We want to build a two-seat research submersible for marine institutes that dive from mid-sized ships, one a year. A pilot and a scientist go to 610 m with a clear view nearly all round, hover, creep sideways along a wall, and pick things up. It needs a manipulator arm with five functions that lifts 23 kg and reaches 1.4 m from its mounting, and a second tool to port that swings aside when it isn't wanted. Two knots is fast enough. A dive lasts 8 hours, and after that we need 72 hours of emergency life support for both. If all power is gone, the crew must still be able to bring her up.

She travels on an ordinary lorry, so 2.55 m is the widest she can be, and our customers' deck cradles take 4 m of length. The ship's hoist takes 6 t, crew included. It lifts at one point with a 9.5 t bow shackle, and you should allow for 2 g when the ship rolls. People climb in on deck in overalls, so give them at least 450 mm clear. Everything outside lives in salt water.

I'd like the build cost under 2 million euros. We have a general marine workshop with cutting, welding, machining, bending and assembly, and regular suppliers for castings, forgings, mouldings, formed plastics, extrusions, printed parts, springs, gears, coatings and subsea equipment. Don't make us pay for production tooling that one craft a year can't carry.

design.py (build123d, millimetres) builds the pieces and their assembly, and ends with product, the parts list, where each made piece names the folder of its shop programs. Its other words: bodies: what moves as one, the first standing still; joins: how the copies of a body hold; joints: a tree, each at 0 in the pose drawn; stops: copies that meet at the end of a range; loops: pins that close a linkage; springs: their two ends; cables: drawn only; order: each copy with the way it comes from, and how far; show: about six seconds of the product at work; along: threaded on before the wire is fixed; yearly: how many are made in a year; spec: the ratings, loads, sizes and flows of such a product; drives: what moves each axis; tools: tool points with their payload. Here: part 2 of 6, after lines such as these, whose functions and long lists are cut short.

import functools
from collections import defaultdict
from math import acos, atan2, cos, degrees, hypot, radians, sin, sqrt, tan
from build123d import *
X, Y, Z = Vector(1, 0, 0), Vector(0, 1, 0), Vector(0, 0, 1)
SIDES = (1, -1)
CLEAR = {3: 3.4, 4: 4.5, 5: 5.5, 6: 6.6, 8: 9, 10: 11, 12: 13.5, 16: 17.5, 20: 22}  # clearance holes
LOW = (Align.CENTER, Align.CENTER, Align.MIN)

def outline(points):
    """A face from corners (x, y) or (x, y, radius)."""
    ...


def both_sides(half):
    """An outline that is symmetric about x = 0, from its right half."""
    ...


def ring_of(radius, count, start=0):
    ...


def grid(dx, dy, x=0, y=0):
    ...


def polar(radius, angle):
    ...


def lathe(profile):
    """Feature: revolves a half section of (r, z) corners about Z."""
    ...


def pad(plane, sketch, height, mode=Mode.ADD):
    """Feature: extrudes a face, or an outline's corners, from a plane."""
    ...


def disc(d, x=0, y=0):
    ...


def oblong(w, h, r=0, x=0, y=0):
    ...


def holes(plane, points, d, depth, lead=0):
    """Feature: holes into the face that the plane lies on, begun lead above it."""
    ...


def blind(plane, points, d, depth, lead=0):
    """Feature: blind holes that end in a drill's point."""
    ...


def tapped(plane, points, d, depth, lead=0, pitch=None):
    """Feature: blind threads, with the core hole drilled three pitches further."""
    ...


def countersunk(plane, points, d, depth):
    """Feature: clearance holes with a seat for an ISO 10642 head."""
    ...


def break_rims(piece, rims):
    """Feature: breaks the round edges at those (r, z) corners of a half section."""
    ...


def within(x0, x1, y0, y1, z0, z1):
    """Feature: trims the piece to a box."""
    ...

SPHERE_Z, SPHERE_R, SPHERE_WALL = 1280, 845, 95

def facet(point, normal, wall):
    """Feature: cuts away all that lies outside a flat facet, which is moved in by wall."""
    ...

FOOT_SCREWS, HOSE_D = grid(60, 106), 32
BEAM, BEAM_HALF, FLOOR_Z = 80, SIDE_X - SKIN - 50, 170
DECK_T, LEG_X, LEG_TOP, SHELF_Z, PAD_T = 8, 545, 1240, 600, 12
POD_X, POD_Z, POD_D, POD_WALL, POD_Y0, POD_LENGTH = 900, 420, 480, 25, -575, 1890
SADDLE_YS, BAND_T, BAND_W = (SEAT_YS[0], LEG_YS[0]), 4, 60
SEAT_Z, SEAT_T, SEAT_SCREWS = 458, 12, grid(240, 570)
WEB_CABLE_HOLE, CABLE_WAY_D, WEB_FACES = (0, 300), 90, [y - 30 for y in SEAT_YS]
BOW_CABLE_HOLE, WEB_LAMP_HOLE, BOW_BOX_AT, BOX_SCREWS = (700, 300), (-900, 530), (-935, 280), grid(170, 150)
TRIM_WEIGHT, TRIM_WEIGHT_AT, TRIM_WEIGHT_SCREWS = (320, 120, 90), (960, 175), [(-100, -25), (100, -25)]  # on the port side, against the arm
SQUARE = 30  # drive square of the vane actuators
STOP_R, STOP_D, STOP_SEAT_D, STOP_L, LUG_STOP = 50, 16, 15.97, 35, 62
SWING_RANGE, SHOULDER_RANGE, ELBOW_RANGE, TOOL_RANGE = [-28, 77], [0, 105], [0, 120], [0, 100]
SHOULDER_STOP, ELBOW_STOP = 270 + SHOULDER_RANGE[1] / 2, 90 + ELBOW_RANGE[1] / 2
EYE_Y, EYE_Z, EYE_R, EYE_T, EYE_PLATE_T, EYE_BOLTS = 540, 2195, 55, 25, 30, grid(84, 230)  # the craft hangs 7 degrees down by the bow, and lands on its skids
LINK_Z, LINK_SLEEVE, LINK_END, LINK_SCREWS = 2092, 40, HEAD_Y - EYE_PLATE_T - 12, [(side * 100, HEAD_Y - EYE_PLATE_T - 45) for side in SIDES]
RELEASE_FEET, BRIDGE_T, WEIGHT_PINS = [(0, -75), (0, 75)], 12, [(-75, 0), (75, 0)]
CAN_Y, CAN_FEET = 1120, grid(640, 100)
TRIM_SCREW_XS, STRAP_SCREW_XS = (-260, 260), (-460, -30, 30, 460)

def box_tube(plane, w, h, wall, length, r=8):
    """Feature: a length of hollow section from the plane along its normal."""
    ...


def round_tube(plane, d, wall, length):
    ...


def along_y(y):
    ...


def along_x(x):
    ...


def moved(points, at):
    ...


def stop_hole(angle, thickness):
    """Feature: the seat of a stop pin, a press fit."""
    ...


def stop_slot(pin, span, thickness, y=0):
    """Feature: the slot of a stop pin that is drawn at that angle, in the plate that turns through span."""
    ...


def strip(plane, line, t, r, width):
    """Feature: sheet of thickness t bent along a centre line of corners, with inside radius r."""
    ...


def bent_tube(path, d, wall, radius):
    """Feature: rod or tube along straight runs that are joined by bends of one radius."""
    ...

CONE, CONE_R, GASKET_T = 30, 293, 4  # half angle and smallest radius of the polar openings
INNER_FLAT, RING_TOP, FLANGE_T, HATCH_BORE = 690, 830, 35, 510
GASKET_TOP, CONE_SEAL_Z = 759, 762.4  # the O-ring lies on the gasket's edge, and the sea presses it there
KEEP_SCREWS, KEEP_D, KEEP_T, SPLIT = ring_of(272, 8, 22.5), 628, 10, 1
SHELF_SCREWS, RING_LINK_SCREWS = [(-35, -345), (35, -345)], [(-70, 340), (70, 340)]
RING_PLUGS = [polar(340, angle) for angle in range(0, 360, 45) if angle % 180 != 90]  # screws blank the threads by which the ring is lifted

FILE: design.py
LOCK_SCREWS, LOCK_SEAT, LOCK_T, LOCK_TURN = ring_of(268, 3, 84) + ring_of(268, 3, 96), 31, 10, 45
DOVETAIL_R, DOVETAIL_W, DOVETAIL_H, DOVETAIL, DOVETAIL_ENTRY_D = 292, 6.8, 4, 76, 6.4  # a dovetail keeps the O-ring when the lid is open
UNDERCUT = DOVETAIL_H / tan(radians(DOVETAIL))
SEAL_GROOVE = [(DOVETAIL_R + DOVETAIL_W - UNDERCUT, RING_TOP), (DOVETAIL_R + DOVETAIL_W, RING_TOP - DOVETAIL_H), (DOVETAIL_R, RING_TOP - DOVETAIL_H), (DOVETAIL_R + UNDERCUT, RING_TOP)]
HINGE_Y, HINGE_Z, HATCH_OPEN, HINGE_PIN = -385, 882, 110, 20
LID_R, LID_T, ARM_X, ARM_W, EAR_X, EAR_T, SHELF_T = 310, 40, 120, 24, 133, 12, 10
CROWN_Z, BOSS_Z, LID_BORE = 68, -30, 25.1  # at 610 m the lid bears about 100 MPa, and 175 at its bore
LID_LEAD_IN, LID_LEAD_ANGLE, LID_LEAD_RADII = 4, 20, (0.5, 2)  # both mouths of the bore lead the lock shaft's greased O-rings in, to ISO 3601-2
VALVE_AT, VALVE_Z, VALVE_SEAT_D, VALVE_STUD = polar(130, 52), 58, 44, 75
VALVE_KNOB_D, VALVE_KNOB_L = 16, 35  # the crew's knob, which passes through the valve's thread in the lid
CATCH_AT, CATCH_D, CATCH_STROKE = Vector(*polar(26, 240)), 8, 8  # from the hinge's axis, in (y, z)
LID_SCREW_YS = (-240, -265)
BOTTOM_T, PENETRATORS = 65, ring_of(115, 12, 15)  # one for each line
BOX_AT, SONAR_AT, SONAR_SCREWS, COMPASS_AT = (0, -560), (0, -765), [(-68, 0), (68, 0)], (70, -560)


def cone_r(z, inset=0):
    return CONE_R + (z - INNER_FLAT) * tan(radians(CONE)) - inset / cos(radians(CONE))


HATCH_RING = [(HATCH_BORE / 2, INNER_FLAT), (cone_r(INNER_FLAT, GASKET_T), INNER_FLAT), (cone_r(RING_TOP - FLANGE_T, GASKET_T), RING_TOP - FLANGE_T), (370, RING_TOP - FLANGE_T), (370, RING_TOP),
              *SEAL_GROOVE, (280, RING_TOP), (280, RING_TOP - LOCK_SEAT), (HATCH_BORE / 2, RING_TOP - LOCK_SEAT)]
RING_RIMS = [HATCH_RING[k] for k in (0, 3, 4, -3, -1)]  # the edges of the flange and of the way in
BOTTOM_FACE = SPHERE_Z - SEAT_Z - SEAT_T
BOTTOM_PLATE = [(0, BOTTOM_FACE), (0, BOTTOM_FACE - BOTTOM_T), (240, BOTTOM_FACE - BOTTOM_T), (240, INNER_FLAT), (cone_r(INNER_FLAT, GASKET_T), INNER_FLAT), (cone_r(BOTTOM_FACE - 28, GASKET_T), BOTTOM_FACE - 28), (350, BOTTOM_FACE - 28), (350, BOTTOM_FACE)]
LID_BLEND = 25
LID_MOUTH = LID_BORE / 2 + LID_LEAD_IN * tan(radians(LID_LEAD_ANGLE))
LID_MOUTHS = [[(LID_MOUTH, z, LID_LEAD_RADII[0]), (LID_BORE / 2, z + way * LID_LEAD_IN, LID_LEAD_RADII[1])] for z, way in ((CROWN_Z, -1), (BOSS_Z, 1))]
LID_DOME = [(140, CROWN_Z, 800), (246, LID_T, LID_BLEND)]
LID_BOSS = [(100, BOSS_Z), (225, 0, LID_BLEND)]
LID_RIMS = [(LID_R, 0), (LID_R, LID_T)]
LID = [*LID_BOSS, *LID_RIMS, *LID_DOME[::-1], *LID_MOUTHS[0], *LID_MOUTHS[1][::-1]]
# Locked, the three bars draw the lid down with 1.5 kN, which squeezes its soft O-ring by a tenth; the sea does the rest. Their flats hold without turning back.
SPIDER_T, SPIDER_ANGLES, SHAFT_SEAL_ZS = 12, (90, 210, 330), (14, 44)
SPIDER_Z = -LOCK_SEAT - SPIDER_T
SPIDER_BAR = [(0, 65), (218, 25, 6), (218, 50, 6), (246, 50, 6)]  # one edge of a bar and of its shoe
SPIDER_EDGE = Vector(SPIDER_BAR[1][:2]) - Vector(SPIDER_BAR[0])
STOP_BESIDE = Vector(SPIDER_BAR[0]) + SPIDER_EDGE * 0.6 + Z.cross(SPIDER_EDGE).normalized() * 5
LOCK_STOPS = [tuple(Vector(STOP_BESIDE.X, side * STOP_BESIDE.Y).rotate(Axis.Z, SPIDER_ANGLES[1] + turn))[:2] for side, turn in ((-1, 0), (1, LOCK_TURN))]
LOCK_STOP_Z = SPIDER_Z + 1
LOCK_SHAFT = [(0, SPIDER_Z), (12, SPIDER_Z), (12, SPIDER_Z + SPIDER_T), (12.5, SPIDER_Z + SPIDER_T + 0.5), *((r, z + dz) for z in SHAFT_SEAL_ZS for r, dz in ((12.5, -2), (10.1, -2), (10.1, 2), (12.5, 2))),
              (12.5, CROWN_Z), (24, CROWN_Z), (24, CROWN_Z + 11), (23, CROWN_Z + 12), (0, CROWN_Z + 12)]


def make_hemisphere():
    """Cast, annealed and machined by an acrylic specialist."""
    with BuildPart() as half:
        Sphere(SPHERE_R)
        Sphere(SPHERE_R - SPHERE_WALL, mode=Mode.SUBTRACT)
        split(bisect_by=Plane.XY)
        with BuildPart(mode=Mode.SUBTRACT):
            lathe([(0, 600), (318, 600), (318, INNER_FLAT), (cone_r(INNER_FLAT), INNER_FLAT), (cone_r(900), 900), (0, 900)])
    return half.part


def make_cone_gasket():
    with BuildPart() as gasket:
        lathe([(cone_r(z, inset), z) for z, inset in ((INNER_FLAT + 1, GASKET_T), (INNER_FLAT + 1, 0), (GASKET_TOP, 0), (GASKET_TOP, GASKET_T))])
    return gasket.part


def make_hatch_ring():
    with BuildPart() as ring:
        lathe(HATCH_RING)
        break_rims(ring, RING_RIMS)
        holes(Plane.XY.offset(RING_TOP), [(DOVETAIL_R + DOVETAIL_W / 2, 0)], DOVETAIL_ENTRY_D, DOVETAIL_H)  # lets the cutter into the groove
        tapped(Plane((0, 0, INNER_FLAT), X, -Z), KEEP_SCREWS, 8, 20)
        tapped(Plane.XY.offset(RING_TOP), SHELF_SCREWS + RING_LINK_SCREWS, 12, 20)
        tapped(Plane.XY.offset(RING_TOP), RING_PLUGS, 8, 20)
        tapped(Plane.XY.offset(RING_TOP - LOCK_SEAT), LOCK_SCREWS, 6, 16)
    return ring.part


def make_bottom_plate():
    with BuildPart() as plate:
        lathe(BOTTOM_PLATE)
        tapped(Plane((0, 0, INNER_FLAT), X, -Z), KEEP_SCREWS, 8, 20)
        tapped(Plane.XY.offset(BOTTOM_FACE), SEAT_SCREWS, 12, 22)
        holes(Plane.XY.offset(BOTTOM_FACE), PENETRATORS, 20, BOTTOM_T)
    return plate.part


def make_retaining_ring():
    """One half of a split ring, which passes the sphere's opening on end."""
    with BuildPart() as ring:
        pad(Plane.XY, disc(KEEP_D) - disc(HATCH_BORE), KEEP_T)
        holes(Plane.XY.offset(KEEP_T), KEEP_SCREWS, CLEAR[8], KEEP_T)
        facet((SPLIT / 2, 0, 0), -X, 0)
    return ring.part


def make_lock_ring():
    with BuildPart() as ring:
        with BuildSketch():
            Circle(279)
            Circle(HATCH_BORE / 2, mode=Mode.SUBTRACT)
            with PolarLocations(246, 3, SPIDER_ANGLES[0]):
                RectangleRounded(30, 70, 6)
        extrude(amount=LOCK_T)
        holes(Plane.XY.offset(LOCK_T), LOCK_SCREWS, CLEAR[6], LOCK_T)
    return ring.part


def make_lid():
    with BuildPart() as lid:
        lathe(LID)
        break_rims(lid, LID_RIMS)
        tapped(Plane.XY.offset(LID_T), [(side * ARM_X, y) for side in SIDES for y in LID_SCREW_YS], 8, 16)
        holes(Plane.XY.offset(VALVE_Z), [VALVE_AT], VALVE_SEAT_D, 0, CROWN_Z - VALVE_Z)
        holes(Plane.XY.offset(VALVE_Z), [VALVE_AT], 20, VALVE_Z - BOSS_Z)
        holes(Plane.XY.offset(LOCK_STOP_Z + 51), LOCK_STOPS, 9.97, 51)  # press fit
    return lid.part


def make_lock_shaft():
    with BuildPart() as shaft:  # the head's flats take a 36 mm spanner from outside
        lathe(LOCK_SHAFT)
        for side in SIDES:
            pad(Plane.XY.offset(SPIDER_Z), oblong(10, 30, 0, side * 14), SPIDER_T, Mode.SUBTRACT)
            pad(Plane.XY.offset(CROWN_Z + 4), oblong(10, 50, 0, side * 23), 8, Mode.SUBTRACT)
        tapped(Plane((0, 0, SPIDER_Z), X, -Z), [(0, 0)], 10, 22)
    return shaft.part


GRIP_SPOTS = ring_of(190, 3, SPIDER_ANGLES[0])
LEAD_IN, LEAD_IN_Z = 4, SPIDER_T - 2  # each shoe's leading edge is ground to a ramp of so many degrees, and greased
LEAD_IN_EDGES = [[Vector(p).rotate(Axis.Z, angle) for p in ((190, -72), (262, -44))] for angle in SPIDER_ANGLES]


def make_lock_spider():
    with BuildPart() as spider:
        with BuildSketch():
            with PolarLocations(0, 3, SPIDER_ANGLES[0]):
                add(outline([*SPIDER_BAR, *((p[0], -p[1], *p[2:]) for p in reversed(SPIDER_BAR))]))
            add(disc(24.3) & oblong(18.3, 30), mode=Mode.SUBTRACT)
        extrude(amount=SPIDER_T)
        holes(Plane.XY.offset(SPIDER_T), GRIP_SPOTS, 8, SPIDER_T)
        for start, end in LEAD_IN_EDGES:
            pad(Plane(start + Z * LEAD_IN_Z, Z.cross(end - start), end - start), [(0, 0), polar(45, LEAD_IN), (0, 3)], (end - start).length, Mode.SUBTRACT)
    return spider.part


def make_lid_arm():
    """Drawn about the hinge's axis. When the lid stands open, the tail meets the shelf, and the catch, which rides on the hub, drops into its hole."""
    low, drop = RING_TOP + LID_T - HINGE_Z, HINGE_Z - RING_TOP - SHELF_T
    tail, catch = (spot.rotate(Axis.Z, -HATCH_OPEN) for spot in (Vector(-26, 6 - drop), CATCH_AT))
    with BuildPart() as arm:
        with BuildSketch(along_x(-ARM_W / 2)):
            with BuildLine(mode=Mode.PRIVATE) as rim:
                CenterArc((0, 0), 35, 0, 360)
                CenterArc(tail, 6, 0, 360)
            make_hull(rim.edges())
            add(outline([(0, low), (160, low), (160, low + 16), (100, low + 16), (0, 30)]))
        extrude(amount=ARM_W)
        fillet(arm.edges().filter_by(Axis.X).filter_by(lambda e: e.is_interior), 6.5)
        holes(along_x(ARM_W / 2), [(0, 0)], HINGE_PIN + 0.2, ARM_W)
        holes(along_x(ARM_W / 2), [(catch.X, catch.Y)], CATCH_D + 0.3, ARM_W)
        holes(Plane.XY.offset(low + 16), [(0, y - HINGE_Y) for y in LID_SCREW_YS], CLEAR[8], 16)
    return arm.part


def make_hinge_ear():
    with BuildPart() as ear:
        pad(Plane.XY, both_sides([(40, RING_TOP + SHELF_T - HINGE_Z), (18, 22, 18)]), EAR_T)
        holes(Plane.XY.offset(EAR_T), [(0, 0)], HINGE_PIN + 0.3, EAR_T)
    return ear.part


def make_catch_ear():
    with BuildPart() as ear:
        add(make_hinge_ear())
        holes(Plane.XY.offset(EAR_T), [(CATCH_AT.X, CATCH_AT.Y)], 16, EAR_T)  # M16 x 1.5 for the index plunger
    return ear.part


PIN_HALF, PIN_R = EAR_X + EAR_T, HINGE_PIN / 2
HINGE_BOLT = [(0, -PIN_HALF), (PIN_R - 1, -PIN_HALF), (PIN_R, 1 - PIN_HALF), (PIN_R, PIN_HALF - 1), (PIN_R - 1, PIN_HALF), (0, PIN_HALF)]


def make_hinge_pin():
    with BuildPart() as pin:
        lathe(HINGE_BOLT)
        for way in SIDES:
            tapped(Plane((0, 0, way * PIN_HALF), X, Z * way), [(0, 0)], 8, 16)
    return pin.part


ARBOR_L = 2 * ARM_X - ARM_W - 0.5
SPRING_WIRE, SPRING_D, SPRING_L = 12.5, 82, 210  # 15.4 coils, at their longest when wound up
SPRING_END, SPRING_FOOT, SPRING_LIFT = (SPRING_L - SPRING_WIRE) / 2, RING_TOP + SHELF_T - HINGE_Z + SPRING_WIRE / 2, RING_TOP + LID_T - HINGE_Z - SPRING_WIRE / 2
SPRING_LEGS = [[(1 - SPRING_END, 10, -32), (1 - SPRING_END, 45, SPRING_FOOT), (1 - SPRING_END, 75, SPRING_FOOT)], [(SPRING_END - 1, 27, 21), (SPRING_END - 1, 58, SPRING_LIFT), (ARM_X + 11, 58, SPRING_LIFT)]]


def make_hatch_spring():
    """Torsion spring: both legs point toward the lid, one from under the coil onto the shelf, the other from over it under the lid's arm.
    Wound up 112 degrees when shut, it bears 128 of the lid's 210 N m, at 770 MPa."""
    with BuildPart() as spring:
        round_tube(along_x(-SPRING_L / 2), SPRING_D, SPRING_WIRE + 1, SPRING_L)
        for leg in SPRING_LEGS:
            bent_tube(leg, SPRING_WIRE, 0, 15)
    return spring.part


def make_instrument_shelf():
    with BuildPart() as shelf:
        pad(Plane.XY, both_sides([(155, -285, 4), (155, -435, 20), (125, -465, 20), (125, -660, 20), (90, -700, 20), (90, -850, 40)]), SHELF_T)
        holes(Plane.XY.offset(SHELF_T), [(0, 0)], 2 * LID_R + 16, SHELF_T)
        holes(Plane.XY.offset(SHELF_T), [SONAR_AT], 112, SHELF_T)
        holes(Plane.XY.offset(SHELF_T), SHELF_SCREWS, CLEAR[12], SHELF_T)
        holes(Plane.XY.offset(SHELF_T), moved(BOX_SCREWS, BOX_AT), CLEAR[6], SHELF_T)
        holes(Plane.XY.offset(SHELF_T), moved(SONAR_SCREWS, SONAR_AT), 6, SHELF_T)
        holes(Plane.XY.offset(SHELF_T), [COMPASS_AT], 10, SHELF_T)
    return shelf.part


BEACON_AT = (-265, 425)


def make_hatch_link():
    """Holds the sphere's pole from tipping. Its fork slides on two upright sleeves, as the sphere shrinks by 10 to 14 mm at depth."""
    with BuildPart() as link:
        pad(Plane.XY, both_sides([(110, 300, 8), (295, 395, 20), (295, 455, 10), (135, 455, 5), (135, LINK_END, 10), (65, LINK_END, 10), (65, EYE_Y - EYE_R - 25, 20)]), SHELF_T)
        holes(Plane.XY.offset(SHELF_T), [(0, 0)], 2 * LID_R + 16, SHELF_T)
        holes(Plane.XY.offset(SHELF_T), RING_LINK_SCREWS, CLEAR[12], SHELF_T)
        holes(Plane.XY.offset(SHELF_T), LINK_SCREWS, 30, SHELF_T)
        holes(Plane.XY.offset(SHELF_T), [BEACON_AT], 10, SHELF_T)
    return link.part


# ---------------------------------------------------------------- cabin
# The sphere is bonded empty. Every fitting passes the hatch, and is screwed together inside.
CABIN_Z, CABIN_T, FLOOR_D, BENCH_Z, PANEL_Y, PANEL_T = 710, 8, 950, 880, 400, 4
POST_LENGTH = CABIN_Z - (SPHERE_Z - INNER_FLAT + KEEP_T)
BENCH_SCREWS, PANEL_SCREWS = grid(500, 480, 0, 15), [(-100, 372), (100, 372)]
PANEL_WAY, PANEL_D, PANEL_HALF, PANEL_TOP = (0, 812), 1220, 160, 1850
RIB, POST_X, POST_ZS, RIB_END, RIB_DZ = 40, 150, (760, 1835), 520, 55
WING_SCREWS = [(side * POST_X, z) for side in SIDES for z in (800, 940, 1500, 1650, 1800)]
TETHER_X, TETHER_Y = KEEP_SCREWS[1]
TETHER_SCREWS = [(side * TETHER_X, 1828) for side in SIDES]
TETHER_SLEEVE, TETHER_SLIDE = (6.4, 10, 5), (-2, 16)
CABIN_UNITS, UNIT_FEET = [(-200, 15), (200, 15), (0, -340)], [(0, -160), (0, 160)]
COMPUTER_FEET, PUMP_AT, PUMP_FEET = [(-150, 0), (150, 0)], (215, -325), [(0, -55), (0, 55)]
BENCH_HALF, BENCH_YS, BENCH_FLANGE, BENCH_WAY_Z = 390, (-195, 225), 40, 70
COLUMN_Y, COLUMN, COLUMN_H, COLUMN_SCREWS = -120, (100, 140), 200, [(0, -40), (0, 40)]  # the screws lie under the holes for the stop button and the joystick
CONSOLE_X, CONSOLE_Z, CONSOLE, CONSOLE_Y0, CONSOLE_SCREWS = 480, 1095, 150, -170, grid(50, 2 * RIB_DZ)
SWITCH_FEET, SWITCH_Y = [(0, -170), (0, 170)], 60
GAUGES, METER_AT = [(x, z) for x in (-90, 90) for z in (1560, 1690)] + [(330, 1600)], (-330, 1600)  # oxygen, depth, oxygen, air, cabin pressure
RESERVE_ATS, OXYGEN_PANEL_AT, OXYGEN_PANEL_FEET = [(-290, 1350), (290, 1350)], (0, 1365), [(0, -88), (0, 88)]
RADIO_Y, RADIO_FEET = 317, [(0, -61), (0, 61)]
LOCKER, LOCKER_X = (260, 310), 215  # the seat cushions lift off the scrubber and the spare absorbent
STOP_VALVES, FLOOR_WAY_Y, OIL_WAY = PENETRATORS[2:4], 312, (165, -268)
JOYSTICK_Y, JOYSTICK_SCREWS, STOP_Y = 25, [(-33, 0), (33, 0)], -42
BREATHING_Y, BREATHING_FEET = 10, [(0, -155), (0, 155)]


def make_floor_post():
    with BuildPart() as post:
        pad(Plane.XY, disc(20), POST_LENGTH)
        tapped(Plane.XY.offset(POST_LENGTH), [(0, 0)], 8, 20)
        tapped(Plane((0, 0, 0), X, -Z), [(0, 0)], 8, 20)
    return post.part


def floor_half(side):
    """Feature: the floor on that side of the middle, where the pipes and cables come up."""
    pad(Plane.XY, disc(FLOOR_D) - disc(150, 0, 85) - oblong(130, 60, 25, 0, FLOOR_WAY_Y) - disc(30, *OIL_WAY), CABIN_T)
    top = Plane.XY.offset(CABIN_T)
    countersunk(top, KEEP_SCREWS, 8, CABIN_T)
    holes(top, BENCH_SCREWS + PANEL_SCREWS + [p for at in CABIN_UNITS[:2] for p in moved(UNIT_FEET, at)] + moved(COMPUTER_FEET, CABIN_UNITS[2]) + moved(PUMP_FEET, PUMP_AT), 6, CABIN_T)
    facet((side * SPLIT / 2, 0, 0), X * -side, 0)


def make_cabin_floor():
    with BuildPart() as floor:
        floor_half(1)
    return floor.part


def make_starboard_floor():
    with BuildPart() as floor:
        floor_half(-1)
    return floor.part


def make_bench():
    top, (front, back) = BENCH_Z - CABIN_Z - CABIN_T - 2, BENCH_YS
    with BuildPart() as bench:
        strip(along_x(-BENCH_HALF), [(front - BENCH_FLANGE, 2), (front, 2), (front, top), (back, top), (back, 2), (back + BENCH_FLANGE, 2)], 4, 6, 2 * BENCH_HALF)
        holes(Plane.XY.offset(4), BENCH_SCREWS, CLEAR[6], 4)
        holes(Plane.XY.offset(top + 2), [(0, COLUMN_Y)], 50, 4)
        holes(Plane.XY.offset(top + 2), moved(COLUMN_SCREWS, (0, COLUMN_Y)), 6, 4)
        for opening in (oblong(110, 50, 20, 0, STOP_VALVES[0][1]), *(oblong(*LOCKER, 20, side * LOCKER_X, CABIN_UNITS[0][1]) for side in SIDES)):
            pad(Plane.XY.offset(top - 2), opening, 4, Mode.SUBTRACT)
        holes(Plane.XZ.offset(2 - front), [(0, BENCH_WAY_Z)], 50, back - front + 4)
    return bench.part


def make_console_column():
    with BuildPart() as column:
        box_tube(Plane.XY, *COLUMN, 4, COLUMN_H - CABIN_T)
    return column.part


def make_column_foot():
    with BuildPart() as foot:
        pad(Plane.XY, oblong(*COLUMN, 8) - disc(54), CABIN_T)
        holes(Plane.XY.offset(CABIN_T), COLUMN_SCREWS, CLEAR[6], CABIN_T)
    return foot.part


def make_console_lid():
    with BuildPart() as lid:
        pad(Plane.XY, oblong(*COLUMN, 8), 4)
        holes(Plane.XY.offset(4), [(0, JOYSTICK_Y)], 45, 4)
        holes(Plane.XY.offset(4), moved(JOYSTICK_SCREWS, (0, JOYSTICK_Y)), 4, 4)
        holes(Plane.XY.offset(4), [(0, STOP_Y)], 20, 4)
    return lid.part


def make_rear_panel():
    """The middle one of three strips; the posts of the two wings are screwed to its back."""
    base = CABIN_Z + CABIN_T
    with BuildPart() as panel:
        strip(along_x(-PANEL_HALF), [(350, base + 2), (PANEL_Y + 2, base + 2), (PANEL_Y + 2, PANEL_TOP)], PANEL_T, 6, 2 * PANEL_HALF)
        face = Plane.XZ.offset(-PANEL_Y)
        holes(face, GAUGES[:4], CLEAR[10], PANEL_T)
        holes(face, [PANEL_WAY], CABLE_WAY_D, PANEL_T)
        holes(face, WING_SCREWS, CLEAR[6], PANEL_T)
        holes(face, TETHER_SCREWS, 6, PANEL_T)
        holes(face, moved(OXYGEN_PANEL_FEET, OXYGEN_PANEL_AT), 5, PANEL_T)
        holes(Plane.XY.offset(base + PANEL_T), PANEL_SCREWS, CLEAR[6], PANEL_T)
    return panel.part


def make_panel_wing():
    """Comes out through the hatch with its emergency battery on it."""
    seam, low, console = PANEL_HALF + SPLIT, POST_ZS[0] - 2, (CONSOLE_X, CONSOLE_Z)
    with BuildPart() as wing:
        pad(Plane.XZ, disc(PANEL_D, 0, SPHERE_Z) & outline([(seam, low), (PANEL_D, low), (PANEL_D, PANEL_TOP), (seam, PANEL_TOP)]), PANEL_T)
        face = Plane.XZ.offset(PANEL_T)
        holes(face, GAUGES[4:], CLEAR[10], PANEL_T)
        holes(face, [console], 50, PANEL_T)
        holes(face, moved(CONSOLE_SCREWS, console), CLEAR[8], PANEL_T)
        holes(face, moved(UNIT_FEET, RESERVE_ATS[1]), CLEAR[6], PANEL_T)
    return wing.part


def make_panel_post():
    with BuildPart() as post:
        box_tube(Plane.XY, RIB, RIB, 4, POST_ZS[1] - POST_ZS[0], 6)
        holes(Plane.XZ.offset(RIB / 2), [(0, z - POST_ZS[0]) for x, z in WING_SCREWS if x > 0], 6, 4)
    return post.part


def make_panel_rib():
    root = POST_X + RIB / 2
    with BuildPart() as rib:
        box_tube(Plane.XY, RIB, RIB, 4, RIB_END - root, 6)
        holes(along_x(4 - RIB / 2), [(0, CONSOLE_X + x - root) for x, z in CONSOLE_SCREWS if z > 0], 8, 4)
    return rib.part


def make_panel_tether():
    """Holds the top of the rear panel from the hatch's retaining ring. Its slot slides on a sleeve, as the sphere shrinks at depth."""
    ring, (_, low), slot = SPHERE_Z + INNER_FLAT - KEEP_T, TETHER_SCREWS[0], TETHER_SLEEVE[1] + 0.5
    with BuildPart() as tether:
        strip(along_x(-20), [(TETHER_Y - 20, ring - 2), (TETHER_Y + 32, ring - 2), (PANEL_Y - 2, low + 36), (PANEL_Y - 2, low - 18)], 4, 6, 40)
        holes(Plane.XY.offset(ring), [(0, TETHER_Y)], CLEAR[8], 4)
        pad(Plane.XZ.offset(-PANEL_Y), oblong(slot, slot + TETHER_SLIDE[1] - TETHER_SLIDE[0], slot / 2, 0, low + sum(TETHER_SLIDE) / 2), 4, Mode.SUBTRACT)
    return tether.part


def make_side_console():
    with BuildPart() as console:
        box_tube(along_y(CONSOLE_Y0), CONSOLE, CONSOLE, 5, PANEL_Y - CABIN_T - CONSOLE_Y0, 12)
        holes(Plane.XY.offset(CONSOLE / 2), moved(SWITCH_FEET, (0, SWITCH_Y)) + moved(RADIO_FEET, (0, RADIO_Y)), 5, 5)
        holes(Plane.XY.offset(CONSOLE / 2), [(0, SWITCH_Y), (0, RADIO_Y)], 50, 5)
        holes(Plane.XY.offset(5 - CONSOLE / 2), moved(BREATHING_FEET, (0, BREATHING_Y)), 5, 5)
    return console.part


def make_console_end():
    with BuildPart() as end:
        pad(Plane.XY, oblong(CONSOLE, CONSOLE, 12), 4)
        holes(Plane.XY.offset(4), CONSOLE_SCREWS, 16, 4)  # ways for the foot's screws and a long key
    return end.part


def make_console_foot():
    with BuildPart() as foot:
        pad(Plane.XY, oblong(CONSOLE, CONSOLE, 12) - disc(54), CABIN_T)
        holes(Plane.XY.offset(CABIN_T), CONSOLE_SCREWS, CLEAR[8], CABIN_T)
    return foot.part


# ---------------------------------------------------------------- battery pods and electronics bottle
# A pod's tube would buckle at about 15 MPa, two and a half times the pressure at 610 m. Nothing is welded to it.
POD_BORE, POD_CAP_T = POD_D - 2 * POD_WALL, 60
POD_SCREWS, POD_PLUG, POWER_D, POWER_L = ring_of(232, 6, 0), (0, -140), 32, 70
POD_SEAL_R = 221.5  # at depth the cap bears on the tube with the land inside its seal groove
POD_FUSE_AT, POD_CONTACTOR_AT, CATALYST_AT, BUFFER_AT = (65, -60), (-65, -60), (140, 40), (0, 40)
POD_CAP = [(0, 0), (POD_SEAL_R - 2.4, 0), (POD_SEAL_R - 2.4, 4), (POD_SEAL_R + 3.6, 4), (POD_SEAL_R + 3.6, 0), (POD_D / 2, 0), (POD_D / 2, POD_CAP_T), (0, POD_CAP_T)]
CELL, TRAY_T, TRAY_R, TRAY_HALF, TRAY_LENGTH = (330, 172, 215), 3, 5, 172, 864
CELL_PITCH = TRAY_LENGTH / 5
BUFFER_L = POD_LENGTH - 2 * TRAY_LENGTH
TRAY_Z = -sqrt((POD_BORE / 2 - TRAY_R - TRAY_T) ** 2 - (TRAY_HALF - TRAY_T / 2 - TRAY_R) ** 2) - TRAY_R
CAN_D, CAN_WALL, CAN_LENGTH, CAN_CAP_T, CAN_Z = 250, 15, 520, 25, SHELF_Z + DECK_T + 135
CAN_SCREWS, CAN_POWER, CAN_PLUGS = ring_of(117.5, 4, 45), [(x, -8) for x in (-62, 0, 62)], [(-72, 45), (-25, 50), (25, 50), (72, 45)]
CAN_SEAT_D, CAN_SEAT_L, CAN_LEAD_IN = 220.6, 20, (1.15, 2)
CAN_CAP = [(0, -18), (108.5, -18), (110.2, -15), (110.2, -11.2), (107.5, -11.2), (107.5, -7), (110.2, -7), (110.2, 0), (CAN_D / 2, 0), (CAN_D / 2, CAN_CAP_T - 1), (CAN_D / 2 - 1, CAN_CAP_T), (0, CAN_CAP_T)]
CHASSIS_Z, CHASSIS_SCREWS = -50, [(-35, -80), (35, -80)]
BOARD, BOARD_HOLES, BOARD_ATS = (130, 80), grid(120, 70), [(-170, -43), (-170, 43)]
CONTACTOR_AT, FUSE_AT, CONVERTER_AT, PART_FEET = (130, -42), (130, 45), (-10, 0), [(-50, 0), (50, 0)]


def make_pod_tube():
    with BuildPart() as tube:
        round_tube(Plane.XY, POD_D, POD_WALL, POD_LENGTH)
        for end in (Plane.XY.offset(POD_LENGTH), Plane((0, 0, 0), X, -Z)):
            tapped(end, POD_SCREWS, 8, 24)
    return tube.part


def pod_cap(port):
    lathe(POD_CAP)
    holes(Plane.XY.offset(POD_CAP_T), POD_SCREWS, CLEAR[8], POD_CAP_T)
    holes(Plane.XY.offset(POD_CAP_T), [POD_PLUG], port, POD_CAP_T)


def make_pod_cap():
    with BuildPart() as cap:
        pod_cap(20)
    return cap.part


def make_power_cap():
    with BuildPart() as cap:
        pod_cap(POWER_D)
        inside = Plane((0, 0, 0), -X, -Z)
        tapped(inside, moved(PART_FEET, POD_FUSE_AT) + moved(PART_FEET, POD_CONTACTOR_AT), 4, 8)
        tapped(inside, [CATALYST_AT], 8, 12)
    return cap.part


def make_battery_tray():
    with BuildPart() as tray:
        strip(Plane.XZ, [(-TRAY_HALF, 45), (-TRAY_HALF, -TRAY_T / 2), (TRAY_HALF, -TRAY_T / 2), (TRAY_HALF, 45)], TRAY_T, TRAY_R, TRAY_LENGTH)
    return tray.part


def make_can_tube():
    with BuildPart() as tube:
        round_tube(Plane.XY, CAN_D, CAN_WALL, CAN_LENGTH)
        for end in (Plane.XY.offset(CAN_LENGTH), Plane((0, 0, 0), X, -Z)):
            holes(end, [(0, 0)], CAN_SEAT_D, CAN_SEAT_L)
            add(Solid.make_cone(CAN_SEAT_D / 2 + CAN_LEAD_IN[0], CAN_SEAT_D / 2, CAN_LEAD_IN[1], Plane(end.origin, z_dir=-end.z_dir)), mode=Mode.SUBTRACT)
            tapped(end, CAN_SCREWS, 6, 18)
    return tube.part


def make_can_cap():
    with BuildPart() as cap:
        lathe(CAN_CAP)
        holes(Plane.XY.offset(CAN_CAP_T), CAN_SCREWS, CLEAR[6], CAN_CAP_T)
    return cap.part


def make_connector_cap():
    with BuildPart() as cap:
        add(make_can_cap())
        holes(Plane.XY.offset(CAN_CAP_T), CAN_PLUGS, 20, CAN_CAP_T + 18)
        holes(Plane.XY.offset(CAN_CAP_T), CAN_POWER, POWER_D, CAN_CAP_T + 18)
        tapped(Plane((0, 0, -18), -X, -Z), CHASSIS_SCREWS, 6, 14)
    return cap.part


def make_can_foot():
    """Drawn in the cap's frame, on its outer face."""
    low = SHELF_Z + DECK_T - CAN_Z + 2
    with BuildPart() as foot:
        strip(Plane((-100, 0, 0), Y, X), [(-68, 2), (low, 2), (low, 52)], 4, 6, 200)
        holes(Plane.XY.offset(4), CAN_SCREWS[2:], CLEAR[6], 4)
        holes(along_y(low + 2), [(y, CAN_LENGTH / 2 + CAN_CAP_T - x) for x, y in CAN_FEET[:2]], CLEAR[8], 4)
    return foot.part


def make_chassis():
    face = CAN_LENGTH / 2 - 18
    with BuildPart() as chassis:
        strip(Plane.XZ.offset(-88), [(-238, CHASSIS_Z - 2), (face - 2, CHASSIS_Z - 2), (face - 2, -92)], 4, 6, 176)
        for side in SIDES:
            pad(along_x(face - 4), [(side * 88, -63), (side * 88, -92), (side * 48, -92)], 4, Mode.SUBTRACT)
        holes(along_x(face), CHASSIS_SCREWS, CLEAR[6], 4)
        holes(Plane.XY.offset(CHASSIS_Z), [p for at in BOARD_ATS for p in moved(BOARD_HOLES, at)], 3, 4)
        holes(Plane.XY.offset(CHASSIS_Z), [p for at in (CONTACTOR_AT, FUSE_AT, CONVERTER_AT) for p in moved(PART_FEET, at)], 4, 4)
    return chassis.part


def make_valve_driver():
    with BuildPart() as board:
        pad(Plane.XY, oblong(*BOARD, 3), 1.6)
        holes(Plane.XY.offset(1.6), BOARD_HOLES, 3.2, 1.6)
    return board.part


# ---------------------------------------------------------------- ballast
# The soft tanks are hoods over the pods, open below. They lie abreast of the centre of mass, so the craft rises level.
GLUE_LINE = 0.1
TANK_Y, TANK_HALF, TANK_WALL, TANK_END_T, TANK_TOP, TANK_SEAL_T = sum(SADDLE_YS) / 2, 865, 6, 12, 745, 4
TANK_FLANKS = {"Inner tank post": (140, 305), "Outer tank post": (10, 280)}  # the way that each flank faces, and its distance from the pod's axis
VENT_AT, TRIM_Z, TRIM_BOSS = (115, 0), LEG_TOP - 180, 176  # the trim tank's axis, and its vent's seat above that
BLOCK, BLOCK_R, BLOCK_X, BLOCK_Z = (370, 290, 730), 40, 245, 1005
STRAP_T, STRAP_W, WAIST, WAIST_Z = 2, 50, 3, LEG_TOP + BEAM / 2 - BLOCK_Z
WEIGHT, WEIGHT_Z = (800, 280, 100), FLOOR_Z - 1  # hangs between the seat's beams; two short pins in loose holes keep it from swinging
EYE_BOLT_Z, EYE_BOLT_R, RELEASE_PIN, RELEASE_STROKE = 36, 20, 20, 40
RELEASE_Z = WEIGHT_Z + EYE_BOLT_Z + EYE_BOLT_R - RELEASE_PIN / 2 - FLOOR_Z - BRIDGE_T


def flank(angle, distance, y=0):
    """A plane that looks outward from a pod's axis."""
    way = Vector(cos(radians(angle)), 0, sin(radians(angle)))
    return Plane(way * distance + Y * y, Y, way)


@functools.cache
def tank_body(wall):
    """Drawn about the pod's axis."""
    top = TANK_TOP - POD_Z
    with BuildPart() as body:
        add(Solid.make_box(700, 2 * TANK_HALF + 120, top - wall + 60, Plane((-350, -TANK_HALF - 60, -60))))
        for plane in (flank(177, 263), *(flank(*place) for place in TANK_FLANKS.values())):
            facet(plane.origin, plane.z_dir, wall)
        for way in SIDES:
            facet((0, way * 410, top), (0, way * sin(radians(8)), cos(radians(8))), wall)
        fillet(body.edges().filter_by(lambda e: abs(e.center().Y) < TANK_HALF and e.center().Z > -59), 45 - wall)
    return body.part


def make_soft_tank():
    with BuildPart() as tank:
        add(tank_body(0))
        add(tank_body(TANK_WALL), mode=Mode.SUBTRACT)
        within(-350, 350, -TANK_HALF, TANK_HALF, 0, 400)
        for place in TANK_FLANKS.values():
            holes(flank(*place), [(y - TANK_Y, 0) for y in SADDLE_YS], CLEAR[6], TANK_WALL + 1)
        holes(Plane.XY.offset(TANK_TOP - POD_Z), [VENT_AT], 20, TANK_WALL)
    return tank.part


def make_tank_end():
    with BuildPart() as end:
        extrude(section(tank_body(0), Plane.XZ.offset(TANK_HALF), mode=Mode.PRIVATE).moved(Pos(0, TANK_HALF, 0)), TANK_END_T, dir=Y)
        within(-350, 350, 0, TANK_END_T, 0, 400)
        holes(along_y(TANK_END_T), [(0, 0)], POD_D + 2 * TANK_SEAL_T, TANK_END_T)
    return end.part


def tank_post_length(name):
    return TANK_FLANKS[name][1] - TANK_WALL - POD_D / 2 - BAND_T


def make_tank_post(name):
    with BuildPart() as post:
        pad(Plane.XY.offset(-tank_post_length(name)), disc(20), tank_post_length(name))
        tapped(Plane.XY, [(0, 0)], 6, 15)
    return post.part

def make_foam_strap():
    half, back = BLOCK[0] / 2 - WAIST + STRAP_T / 2, BLOCK[1] - WAIST + STRAP_T / 2
    with BuildPart() as strap:
        strip(Plane.XY.offset(-STRAP_W / 2), [(-half - 48, 1), (-half, 1), (-half, back), (half, back), (half, 1), (half + 48, 1)], STRAP_T, 3, STRAP_W)
        holes(along_y(STRAP_T), [(x - BLOCK_X, 0) for x in STRAP_SCREW_XS[2:]], CLEAR[8], STRAP_T)
    return strap.part


def make_trim_weight():
    with BuildPart() as weight:
        pad(Plane.XY, oblong(*TRIM_WEIGHT[:2]), TRIM_WEIGHT[2])
        holes(Plane.XY.offset(TRIM_WEIGHT[2]), TRIM_WEIGHT_SCREWS, CLEAR[10], TRIM_WEIGHT[2])
    return weight.part


def make_drop_weight():
    with BuildPart() as weight:
        pad(Plane.XY, oblong(*WEIGHT[:2]), WEIGHT[2])
        tapped(Plane.XY.offset(WEIGHT[2]), [(0, 0)], 20, 40)
        blind(Plane.XY.offset(WEIGHT[2]), WEIGHT_PINS, STOP_D + 1, 30)
    return weight.part


# ---------------------------------------------------------------- thruster: z runs with the jet from the duct's lip, and the foot lies toward +x
DUCT_PARTING = 29
DUCT = [(223, 0, 29), (286, 0, 29), (280, 140, 500), (246, 270, 10), (225, 270, 10)]
STAY_Z, STAY_D, STAY_ANGLES, STAY_RADII = 45, 20, (0, 120, 240), (62, 222.9)
FERRULE_D, FERRULE_L = 12, 62  # spacers through the hollow duct
POD_R, POD_FRONT, POD_FLAT = 75, -120, 62
PEDESTAL, PEDESTAL_Z, REACH, MAIN_REACH, TOE, FOOT_T = (100, 80), -55, 305, 315, 6, 12
# The motor's bay floods
MOTOR_Z, MOTOR_SCREWS, RETAINER_Z, RETAINER_SCREWS = 15, [(0, -42), (0, 42)], 122, ring_of(38, 3, 60)
NOSE_SCREW_Z, BEARING_ZS, TANG_L, LIP_SEAL_TOP, SHAFT_END = -113, (40, 85), 18, 5, 205  # the oil presses the seal against its shoulder
THRUSTER_POD = [(55, POD_FRONT + 2), (56, POD_FRONT), (POD_R, POD_FRONT), (POD_R, 65, 100), (52, RETAINER_Z), (27, RETAINER_Z), (26, RETAINER_Z - 1), (26, 40), (21, 40), (21, MOTOR_Z), (55, MOTOR_Z)]
POD_NOSE = [(0, -75), (20, -75), (POD_R, -60, 52), (POD_R, 0), (54.95, 0), (54.95, 18), (54, 20), (0, 20)]
RETAINER = [(19, -21), (19.6, -22), (25, -22), (25.95, -21), (25.95, -12), (24, -12), (24, -8.9), (25.95, -8.9), (25.95, 0), (50, 0), (50, 7), (49, 8), (14.5, 8), (14, 7.5), (14, LIP_SEAL_TOP), (19, LIP_SEAL_TOP)]
SPACER = [(22.5, 0), (25.9, 0), (25.9, 30), (22.5, 30)]
SEAT_R = 25.01 / 2  # k6 for the bearings
PROP_SHAFT = [(0, 20), (11.5, 20), (SEAT_R, 22), (SEAT_R, 55), (15.5, 55), (15.5, 85), (SEAT_R, 85), (SEAT_R, 130), (12, 132), (10.98, 132), (10.98, SHAFT_END - 0.5), (10.5, SHAFT_END), (0, SHAFT_END)]
HUB_Z, BLADE_Z, HUB_R, SHANK_D, SHANK_R, BLADE_PIN_R = 132, 168, 50, 36, 20, 35
HUB_END = SHAFT_END - 0.1  # the cap is screwed down on the shaft's end, so the shoulder bears only the thrust
HUB = [(11.3, HUB_Z), (HUB_R - 1, HUB_Z), (HUB_R, HUB_Z + 1), (HUB_R, HUB_END - 1), (HUB_R - 1, HUB_END), (11, HUB_END), (11, HUB_Z + 0.3)]
PROP_CAP = [(5.5, 0), (HUB_R - 1, 0), (HUB_R - 1, 3), (16, 40), (9.5, 40), (9.5, 14), (5.5, 14)]
KEY, KEY_Z, BLADE_ANGLES = (6, 6, 40), 168, range(0, 360, 90)
PROP_PITCH = 380
BLADE_EDGE = 2
BLADE_ROWS = [(HUB_R + 0.2, 64, 38), (80, 80, 24), (120, 104, 14), (160, 120, 9), (190, 116, 6), (211, 92, 5)]  # radius, chord, thickness
DUCT_ROOM = [(227, 4, 25), (281.8, 4, 25), (276, 139.4, 496), (242.9, 266, 6), (229, 266, 6)]


def radial(angle, radius, z):
    """A plane that looks outward from the z axis."""
    return Plane((*polar(radius, angle), z), Z, (*polar(1, angle), 0))


def make_duct():
    with BuildPart() as duct:
        lathe(DUCT)
        with BuildPart(mode=Mode.SUBTRACT):
            lathe(DUCT_ROOM)
        for angle in STAY_ANGLES:
            holes(radial(angle, 290, STAY_Z), [(0, 0)], FERRULE_D + 0.3, 70)
        for angle in (60, 240):  # flood and vent holes
            holes(radial(angle, 290, STAY_Z), [(0, 0)], 8, 12)
    return duct.part


def make_thruster_pod():
    with BuildPart() as pod:
        lathe(THRUSTER_POD)
        pad(along_x(POD_FLAT), oblong(120, PEDESTAL[0] + 4, 0, 0, PEDESTAL_Z), 20, Mode.SUBTRACT)
        holes(along_x(POD_FLAT), [(0, PEDESTAL_Z)], HOSE_D, 20)
        for angle in STAY_ANGLES:
            holes(radial(angle, STAY_RADII[0], STAY_Z), [(0, 0)], STAY_D, 0, 20)
        for angle in (90, 270):
            holes(radial(angle, POD_R, NOSE_SCREW_Z), [(0, 0)], CLEAR[5], 21)
        tapped(Plane((0, 0, MOTOR_Z), X, -Z), MOTOR_SCREWS, 6, 12)
        tapped(Plane.XY.offset(RETAINER_Z), RETAINER_SCREWS, 5, 14)
    return pod.part


def make_pod_nose():
    with BuildPart() as nose:
        lathe(POD_NOSE)
        for angle in (90, 270):
            tapped(radial(angle, 55, NOSE_SCREW_Z - POD_FRONT), [(0, 0)], 5, 12)
    return nose.part


def pedestal(reach, toe):
    box_tube(along_x(POD_FLAT), PEDESTAL[1], PEDESTAL[0], 5, reach, 30)
    facet((reach - FOOT_T / cos(radians(toe)), 0, 0), (cos(radians(toe)), 0, -sin(radians(toe))), 0)


def make_pedestal():
    with BuildPart() as tube:
        pedestal(REACH, 0)
    return tube.part


def make_toed_pedestal():
    with BuildPart() as tube:
        pedestal(MAIN_REACH, TOE)
    return tube.part


def make_thruster_foot():
    with BuildPart() as foot:
        pad(Plane.XY, oblong(116, 134, 14), FOOT_T)
        holes(Plane.XY.offset(FOOT_T), FOOT_SCREWS, CLEAR[10], FOOT_T)
        holes(Plane.XY.offset(FOOT_T), [(0, 0)], HOSE_D, FOOT_T)
    return foot.part


def make_duct_stay():
    length = STAY_RADII[1] - STAY_RADII[0]
    with BuildPart() as stay:
        Cylinder(STAY_D / 2, length, align=LOW)
        tapped(Plane.XY.offset(length), [(0, 0)], 8, 24)
    return stay.part


def make_seal_retainer():
    with BuildPart() as retainer:
        lathe(RETAINER)
        countersunk(Plane.XY.offset(8), RETAINER_SCREWS, 5, 8)
    return retainer.part


def make_bearing_spacer():
    with BuildPart() as spacer:
        lathe(SPACER)
    return spacer.part


def make_propeller_shaft():
    with BuildPart() as shaft:
        lathe(PROP_SHAFT)
        pad(Plane.XY.offset(20), oblong(8, 18.6, 2.6), TANG_L, Mode.SUBTRACT)  # for the motor's tang
        pad(radial(0, 7.5, KEY_Z), oblong(KEY[2], KEY[0], 2.99), 5, Mode.SUBTRACT)  # DIN 6885 keyway
        tapped(Plane.XY.offset(SHAFT_END), [(0, 0)], 10, 24)
    return shaft.part


def make_propeller_hub():
    with BuildPart() as hub:
        lathe(HUB)
        pad(Plane.XY.offset(HUB_Z), oblong(13.8, KEY[0], 0, 6.9), 75, Mode.SUBTRACT)
        for angle in BLADE_ANGLES:
            holes(radial(angle, HUB_R, BLADE_Z), [(0, 0)], SHANK_D, HUB_R - SHANK_R)
        holes(Plane.XY.offset(HUB_END), [polar(BLADE_PIN_R, angle) for angle in BLADE_ANGLES], 5.97, HUB_END - HUB_Z)  # press fit
    return hub.part


def make_propeller_cap():
    with BuildPart() as cap:
        lathe(PROP_CAP)
    return cap.part


def make_blade():
    with BuildPart() as blade:
        for radius, chord, thick in BLADE_ROWS:
            with BuildSketch(along_x(radius)):
                with BuildLine():
                    half = [Vector(p).rotate(Axis.Z, degrees(atan2(PROP_PITCH, 6.28 * radius))) for p in ((chord / 2, BLADE_EDGE / 2), (0, thick / 2), (-chord / 2, BLADE_EDGE / 2))]
                    for side in SIDES:
                        ThreePointArc([p * side for p in half])
                        Line(half[2] * side, half[0] * -side)
                make_face()
        loft()
        pad(along_x(SHANK_R + 0.5), disc(SHANK_D - 0.3), HUB_R - SHANK_R + 2)
        holes(Plane.XY.offset(SHANK_D / 2), [(BLADE_PIN_R, 0)], 6.1, SHANK_D)
    return blade.part


# ---------------------------------------------------------------- vane actuator, one size for four axes
ACT_R, ACT_BORE, BARREL_HALF, ACT_HALF, CHAMBER_HALF, ROTOR_R, JOURNAL_D, JOURNAL_HALF, SHAFT_HALF = 80, 120, 51, 65, 43, 30, 40, 75, 105
ACT_SCREWS, DAM_PINS, DAM_ANGLE, PORT_ANGLES = ring_of(70, 8, 22.5), [polar(45, -13), polar(45, 13)], 25, (-32, 32)
CAP_SCREWS = ring_of(69, 4, 45)  # these shut the actuator for its test; the links add eight more
SPOT_FACE, PORT_FACE_D, OIL_FACE_D = 1.5, 22, 18
VANE_T, VANE_ROOT, TONGUE_W, TONGUE_END, BUSH_D, BUSH_L = 20, 26, 62, 5, 46, 12
GROOVE_W, GROOVE_H, WIPER_W, WIPER_H, HUB_SEAL_Z = 5, 3, 3.6, 3.5, CHAMBER_HALF + 2.1
LONG_BUSH_L, BUSH_END, SHAFT_SEAL_D, SHAFT_SEAL_W = 17, 60.2, 44, 3.2  # the bushes run in the oil, inside the shaft's O-rings
SHAFT_WAY = JOURNAL_D + 2  # the plates back the end caps' lips against the oil
BARREL = [(ACT_BORE / 2, 1.5 - BARREL_HALF), (ACT_BORE / 2 + 0.7, -BARREL_HALF), (ACT_R - 1, -BARREL_HALF), (ACT_R, 1 - BARREL_HALF), (ACT_R, BARREL_HALF - 1), (ACT_R - 1, BARREL_HALF), (ACT_BORE / 2 + 0.7, BARREL_HALF), (ACT_BORE / 2, BARREL_HALF - 1.5)]
SPIGOT_R = ACT_BORE / 2 - 0.04
END_CAP = [(BUSH_D / 2 + 0.5, HUB_SEAL_Z), (ROTOR_R, HUB_SEAL_Z), (ROTOR_R, CHAMBER_HALF), (SPIGOT_R - 0.3, CHAMBER_HALF), (SPIGOT_R, CHAMBER_HALF + 0.3), (SPIGOT_R, 45), (SPIGOT_R - 2, 45), (SPIGOT_R - 2, 48.3), (SPIGOT_R, 48.3), (SPIGOT_R, BARREL_HALF), (ACT_R, BARREL_HALF), (ACT_R, ACT_HALF - 1), (ACT_R - 1, ACT_HALF),
           (20.1, ACT_HALF), (20.1, BUSH_END + SHAFT_SEAL_W), (SHAFT_SEAL_D / 2, BUSH_END + SHAFT_SEAL_W), (SHAFT_SEAL_D / 2, BUSH_END), (BUSH_D / 2, BUSH_END), (BUSH_D / 2, HUB_SEAL_Z + 0.5)]
BUSH_PRESS = 0.08  # the bore is larger by as much, and closes as the bush goes in
SEAL_LEAD, SEAL_LEAD_ANGLE = 2, 20  # lead-ins for the O-rings of the rotors and the wrist, to ISO 3601-2
SEAL_RISE = SEAL_LEAD * tan(radians(SEAL_LEAD_ANGLE))
BUSH, LONG_BUSH = ([((JOURNAL_D + BUSH_PRESS) / 2, 0), (BUSH_D / 2 - 0.5, 0), ((BUSH_D + BUSH_PRESS) / 2, 1), ((BUSH_D + BUSH_PRESS) / 2, length), (JOURNAL_D / 2 + rise, length), ((JOURNAL_D + BUSH_PRESS) / 2, length - mouth)]
                   for length, mouth, rise in ((BUSH_L, SEAL_LEAD, SEAL_RISE + BUSH_PRESS / 2), (LONG_BUSH_L, 0.5, 0.5)))
JOURNAL_R = JOURNAL_D / 2 - 0.03
SQUARE_R = JOURNAL_R - SEAL_RISE  # the squares' corners pass through the shaft's O-rings
ROTOR_END = [(ROTOR_R, CHAMBER_HALF - 0.05), (JOURNAL_R, CHAMBER_HALF - 0.05), (JOURNAL_R, JOURNAL_HALF - SEAL_LEAD), (SQUARE_R, JOURNAL_HALF), (SQUARE_R, SHAFT_HALF - 1), (SQUARE_R - 1, SHAFT_HALF), (0, SHAFT_HALF)]
ROTOR = [(r, -z) for r, z in reversed(ROTOR_END)] + ROTOR_END
THRUST_BORE = 39.5  # the washer centres on the square's corners
THRUST_WASHER = [(THRUST_BORE / 2, 0), (40, 0), (40, 5), (THRUST_BORE / 2, 5)]
HUB_CAP = [(5.5, 0), (36, 0), (36, 6), (34, 8), (5.5, 8)]
ELBOW_CAP = [(5.5, 0), (62, 0), (62, 6), (58, 10), (5.5, 10)]


def make_barrel():
    with BuildPart() as barrel:
        lathe(BARREL)
        tapped(Plane.XY.offset(BARREL_HALF), ACT_SCREWS + CAP_SCREWS, 8, 20)
        tapped(Plane((0, 0, -BARREL_HALF), X, -Z), ACT_SCREWS + CAP_SCREWS, 8, 20)
        for angle in PORT_ANGLES:  # ISO 9974-1 ports M12 x 1.5
            holes(radial(angle, ACT_R, 0), [(0, 0)], PORT_FACE_D, SPOT_FACE)
            holes(radial(angle, ACT_R, 0), [(0, 0)], 12, 26)
    return barrel.part


def make_end_cap():
    with BuildPart() as cap:
        lathe(END_CAP)
        holes(Plane.XY.offset(ACT_HALF), ACT_SCREWS, CLEAR[8], ACT_HALF - BARREL_HALF)
        countersunk(Plane.XY.offset(ACT_HALF), CAP_SCREWS, 8, ACT_HALF - BARREL_HALF)
        holes(Plane((0, 0, CHAMBER_HALF), X, -Z), DAM_PINS, 10.03, 12)
    return cap.part


def make_bush():
    with BuildPart() as bush:
        lathe(BUSH)
    return bush.part


def make_long_bush():
    with BuildPart() as bush:
        lathe(LONG_BUSH)
    return bush.part


def make_rotor():
    with BuildPart() as rotor:
        lathe(ROTOR)
        pad(Plane.XY.offset(-CHAMBER_HALF), oblong(20, VANE_T, 0, -VANE_ROOT - 10), 2 * CHAMBER_HALF, Mode.SUBTRACT)
        pad(along_x(-VANE_ROOT), oblong(VANE_T, TONGUE_W + 14, 6.5), VANE_ROOT + TONGUE_END, Mode.SUBTRACT)
        for way in SIDES:
            pad(Plane((0, 0, way * JOURNAL_HALF), X, Z * way), oblong(50, 50) - oblong(SQUARE, SQUARE), SHAFT_HALF - JOURNAL_HALF, Mode.SUBTRACT)
            tapped(Plane((0, 0, way * SHAFT_HALF), X, Z * way), [(0, 0)], 10, 25)
    return rotor.part


def wiper_face(inner, outer, inset):
    """The chamber's section between two values of x, less a margin all round."""
    return oblong(outer - inner - 2 * inset, 2 * (CHAMBER_HALF - inset), 0, (inner + outer) / 2)


def seal_groove(inner, outer, mode=Mode.SUBTRACT, width=GROOVE_W, height=GROOVE_H + 1):
    """Feature: the groove round a vane or dam, or the seal that lies in it."""
    pad(Plane.XZ.offset(-width / 2), wiper_face(inner, outer, GROOVE_H - height) - wiper_face(inner, outer, GROOVE_H), width, mode)


def make_vane():
    with BuildPart() as vane:
        pad(Plane.XY.offset(0.05 - CHAMBER_HALF), disc(ACT_BORE - 0.1) & oblong(40, VANE_T - 0.04, 0, -VANE_ROOT - 20), 2 * CHAMBER_HALF - 0.1)
        pad(along_x(-VANE_ROOT), oblong(VANE_T - 0.04, TONGUE_W), VANE_ROOT + TONGUE_END - 0.5)
        seal_groove(-ACT_BORE / 2, ROTOR_R)
    return vane.part


def make_dam():
    with BuildPart() as dam:
        pad(Plane.XY.offset(0.02 - CHAMBER_HALF), (disc(ACT_BORE - 0.04) - disc(2 * ROTOR_R + 0.1)) & outline([(0, 0), polar(70, -DAM_ANGLE), polar(70, DAM_ANGLE)]), 2 * CHAMBER_HALF - 0.04)
        holes(Plane.XY.offset(CHAMBER_HALF), DAM_PINS, 9.97, 2 * CHAMBER_HALF)  # press fit
        seal_groove(ROTOR_R, ACT_BORE / 2)
    return dam.part


def make_thrust_washer():
    with BuildPart() as washer:
        lathe(THRUST_WASHER)
    return washer.part


def make_hub_cap():
    with BuildPart() as cap:
        lathe(HUB_CAP)
    return cap.part


def make_elbow_cap():
    with BuildPart() as cap:
        lathe(ELBOW_CAP)
    return cap.part


# ---------------------------------------------------------------- arm. The base is drawn about the swing axis, the rest about the shoulder, elbow and wrist
SWING_T, LINK_R, SIDE_T, CHEEK_T = 15, 85, 8, SHAFT_HALF - JOURNAL_HALF
SHOULDER = Vector(125, -245, 102)
UPPER_ARM, FOREARM_OFFSET, FOREARM_TOP, FOREARM_LENGTH, FOREARM = 700, 180, 110, 400, 150
BASE_X0, BASE_X1, BASE_Y0, BASE_Y1, BASE_TOP = -65, SHOULDER.X + SHAFT_HALF, -215, -95, 12
BOSS_X1, BOSS_Y0 = 12, -150
BOSS_SCREWS = [(-45, -122), (-8, -122)]
YOKE_SCREW_YS = (-130, -195)
YOKE_SCREWS = [(SHOULDER.X + side * (JOURNAL_HALF + CHEEK_T / 2), y) for side in SIDES for y in YOKE_SCREW_YS]
COVER_AT, COVER, COVER_SCREWS = (40, -27), (190, 64), [(x, z) for x in (-82, 0, 82) for z in (-22, 22)]
WEB_T, WEB_Z0, WEB_SCREW_ZS, LIGHTENING_ZS = 15, 100, (140, 350, 560), (230, 350, 470)
HOSE_WAY_ZS = (190, UPPER_ARM - 190)
CHEEK_SCREWS = [(-FOREARM_OFFSET + dy, -FOREARM_TOP - dz) for dy in (-45, 45) for dz in (20, 55)]
SHOULDER_DISC = [(5.5, 0), (82, 0), (82, 28), (78, 28), (78, 34), (82, 34), (82, 78), (76, 84), (5.5, 84)]


def make_swing_foot():
    with BuildPart() as plate:
        pad(Plane.XY, [(-LINK_R, LINK_R, LINK_R - 1), (-LINK_R, -60, 60), (BASE_X0, -110, 60), (BASE_X0, BASE_Y0, 5), (BASE_X1, BASE_Y0, 5), (BASE_X1, BASE_Y1, 5), (LINK_R, BASE_Y1, 30), (LINK_R, LINK_R, LINK_R - 1)], SWING_T)
        under = Plane((0, 0, 0), X, -Z)
        holes(under, [(0, 0)], SHAFT_WAY, SWING_T)
        countersunk(under, ACT_SCREWS, 8, SWING_T)
        holes(Plane.XY.offset(SWING_T), YOKE_SCREWS, CLEAR[10], SWING_T)
        stop_slot(LUG_STOP, SWING_RANGE, SWING_T)
    return plate.part


def make_swing_top():
    with BuildPart() as plate:
        pad(Plane.XY, [(-LINK_R, LINK_R, LINK_R - 1), (-LINK_R, -60, 60), (BASE_X0, -110, 60), (BASE_X0, BOSS_Y0, 5), (BOSS_X1, BOSS_Y0, 5), (BOSS_X1, -LINK_R, 10), (LINK_R, -LINK_R, 60), (LINK_R, LINK_R, LINK_R - 1)], SWING_T)
        top = Plane.XY.offset(SWING_T)
        holes(top, [(0, 0)], SHAFT_WAY, SWING_T)
        countersunk(top, ACT_SCREWS, 8, SWING_T)
        holes(top, BOSS_SCREWS, CLEAR[10], SWING_T)
        stop_slot(LUG_STOP, SWING_RANGE, SWING_T)
    return plate.part


COVER_FACE = Plane((COVER_AT[0], BASE_Y0, COVER_AT[1]), X, -Y)


def make_shoulder_base():
    with BuildPart() as base:
        pad(Plane.XY.offset(-ACT_HALF), [(BASE_X0, BASE_Y0, 5), (BASE_X1, BASE_Y0, 5), (BASE_X1, BASE_Y1, 5), (BASE_X0, BASE_Y1, 5)], ACT_HALF + BASE_TOP)
        pad(Plane.XY.offset(BASE_TOP), [(BASE_X0, BOSS_Y0, 5), (BOSS_X1, BOSS_Y0, 5), (BOSS_X1, BASE_Y1, 5), (BASE_X0, BASE_Y1, 5)], ACT_HALF - BASE_TOP)
        holes(Plane.XY.offset(BASE_TOP), YOKE_SCREWS, CLEAR[10], ACT_HALF + BASE_TOP)
        tapped(Plane.XY.offset(ACT_HALF), BOSS_SCREWS, 10, 24)
        tapped(COVER_FACE, COVER_SCREWS, 5, 9)
    return base.part


def make_base_cover():
    with BuildPart() as cover:
        pad(Plane.XY, oblong(*COVER, 5), 3)
        holes(Plane.XY.offset(3), COVER_SCREWS, CLEAR[5], 3)
    return cover.part


def make_yoke_cheek():
    foot = BASE_TOP - SHOULDER.Z
    with BuildPart() as cheek:
        pad(Plane.XY, [(BASE_Y1 - SHOULDER.Y - 15, foot), (BASE_Y1 - SHOULDER.Y - 15, -60, 20), (50, 80, 80), (-80, 80, 78), (-80, foot, 78)], CHEEK_T)
        pad(Plane.XY, oblong(SQUARE + 0.1, SQUARE + 0.1), CHEEK_T, Mode.SUBTRACT)
        tapped(Plane((0, foot, CHEEK_T / 2), X, -Y), [(y - SHOULDER.Y, 0) for y in YOKE_SCREW_YS], 10, 24)
        stop_hole(SHOULDER_STOP, CHEEK_T)
    return cheek.part


def make_shoulder_disc():
    with BuildPart() as cover:
        lathe(SHOULDER_DISC)
        holes(Plane.XY.offset(84), [(0, 0)], 17.5, 69)  # the screw's head goes down the compensator's M20 port
        holes(Plane.XY.offset(84), [(0, 0)], 20, 24)
    return cover.part


def make_arm_side():
    with BuildPart() as side:
        with BuildSketch(), Locations((0, UPPER_ARM / 2)):
            SlotCenterToCenter(UPPER_ARM, 2 * LINK_R, rotation=90)
        extrude(amount=SIDE_T)
        top = Plane.XY.offset(SIDE_T)
        holes(top, [(0, 0), (0, UPPER_ARM)], SHAFT_WAY, SIDE_T)
        holes(top, [(0, z) for z in LIGHTENING_ZS], 36, SIDE_T)
        countersunk(top, [(y, z + x) for z in (0, UPPER_ARM) for x, y in ACT_SCREWS], 8, SIDE_T)
        countersunk(top, [(k * (LINK_R - 12), z) for k in SIDES for z in WEB_SCREW_ZS], 6, SIDE_T)
        stop_slot(SHOULDER_STOP, SHOULDER_RANGE, SIDE_T)
        stop_slot(ELBOW_STOP, ELBOW_RANGE, SIDE_T, UPPER_ARM)
    return side.part


def make_arm_web():
    with BuildPart() as web:
        pad(Plane.XY.offset(WEB_Z0), oblong(2 * ACT_HALF, WEB_T), UPPER_ARM - 2 * WEB_Z0)
        for side in SIDES:
            tapped(Plane((side * ACT_HALF, 0, 0), Z, X * side), [(z, 0) for z in WEB_SCREW_ZS], 6, 14)
        holes(along_y(WEB_T / 2), [(0, -z) for z in HOSE_WAY_ZS], 40, WEB_T)
    return web.part
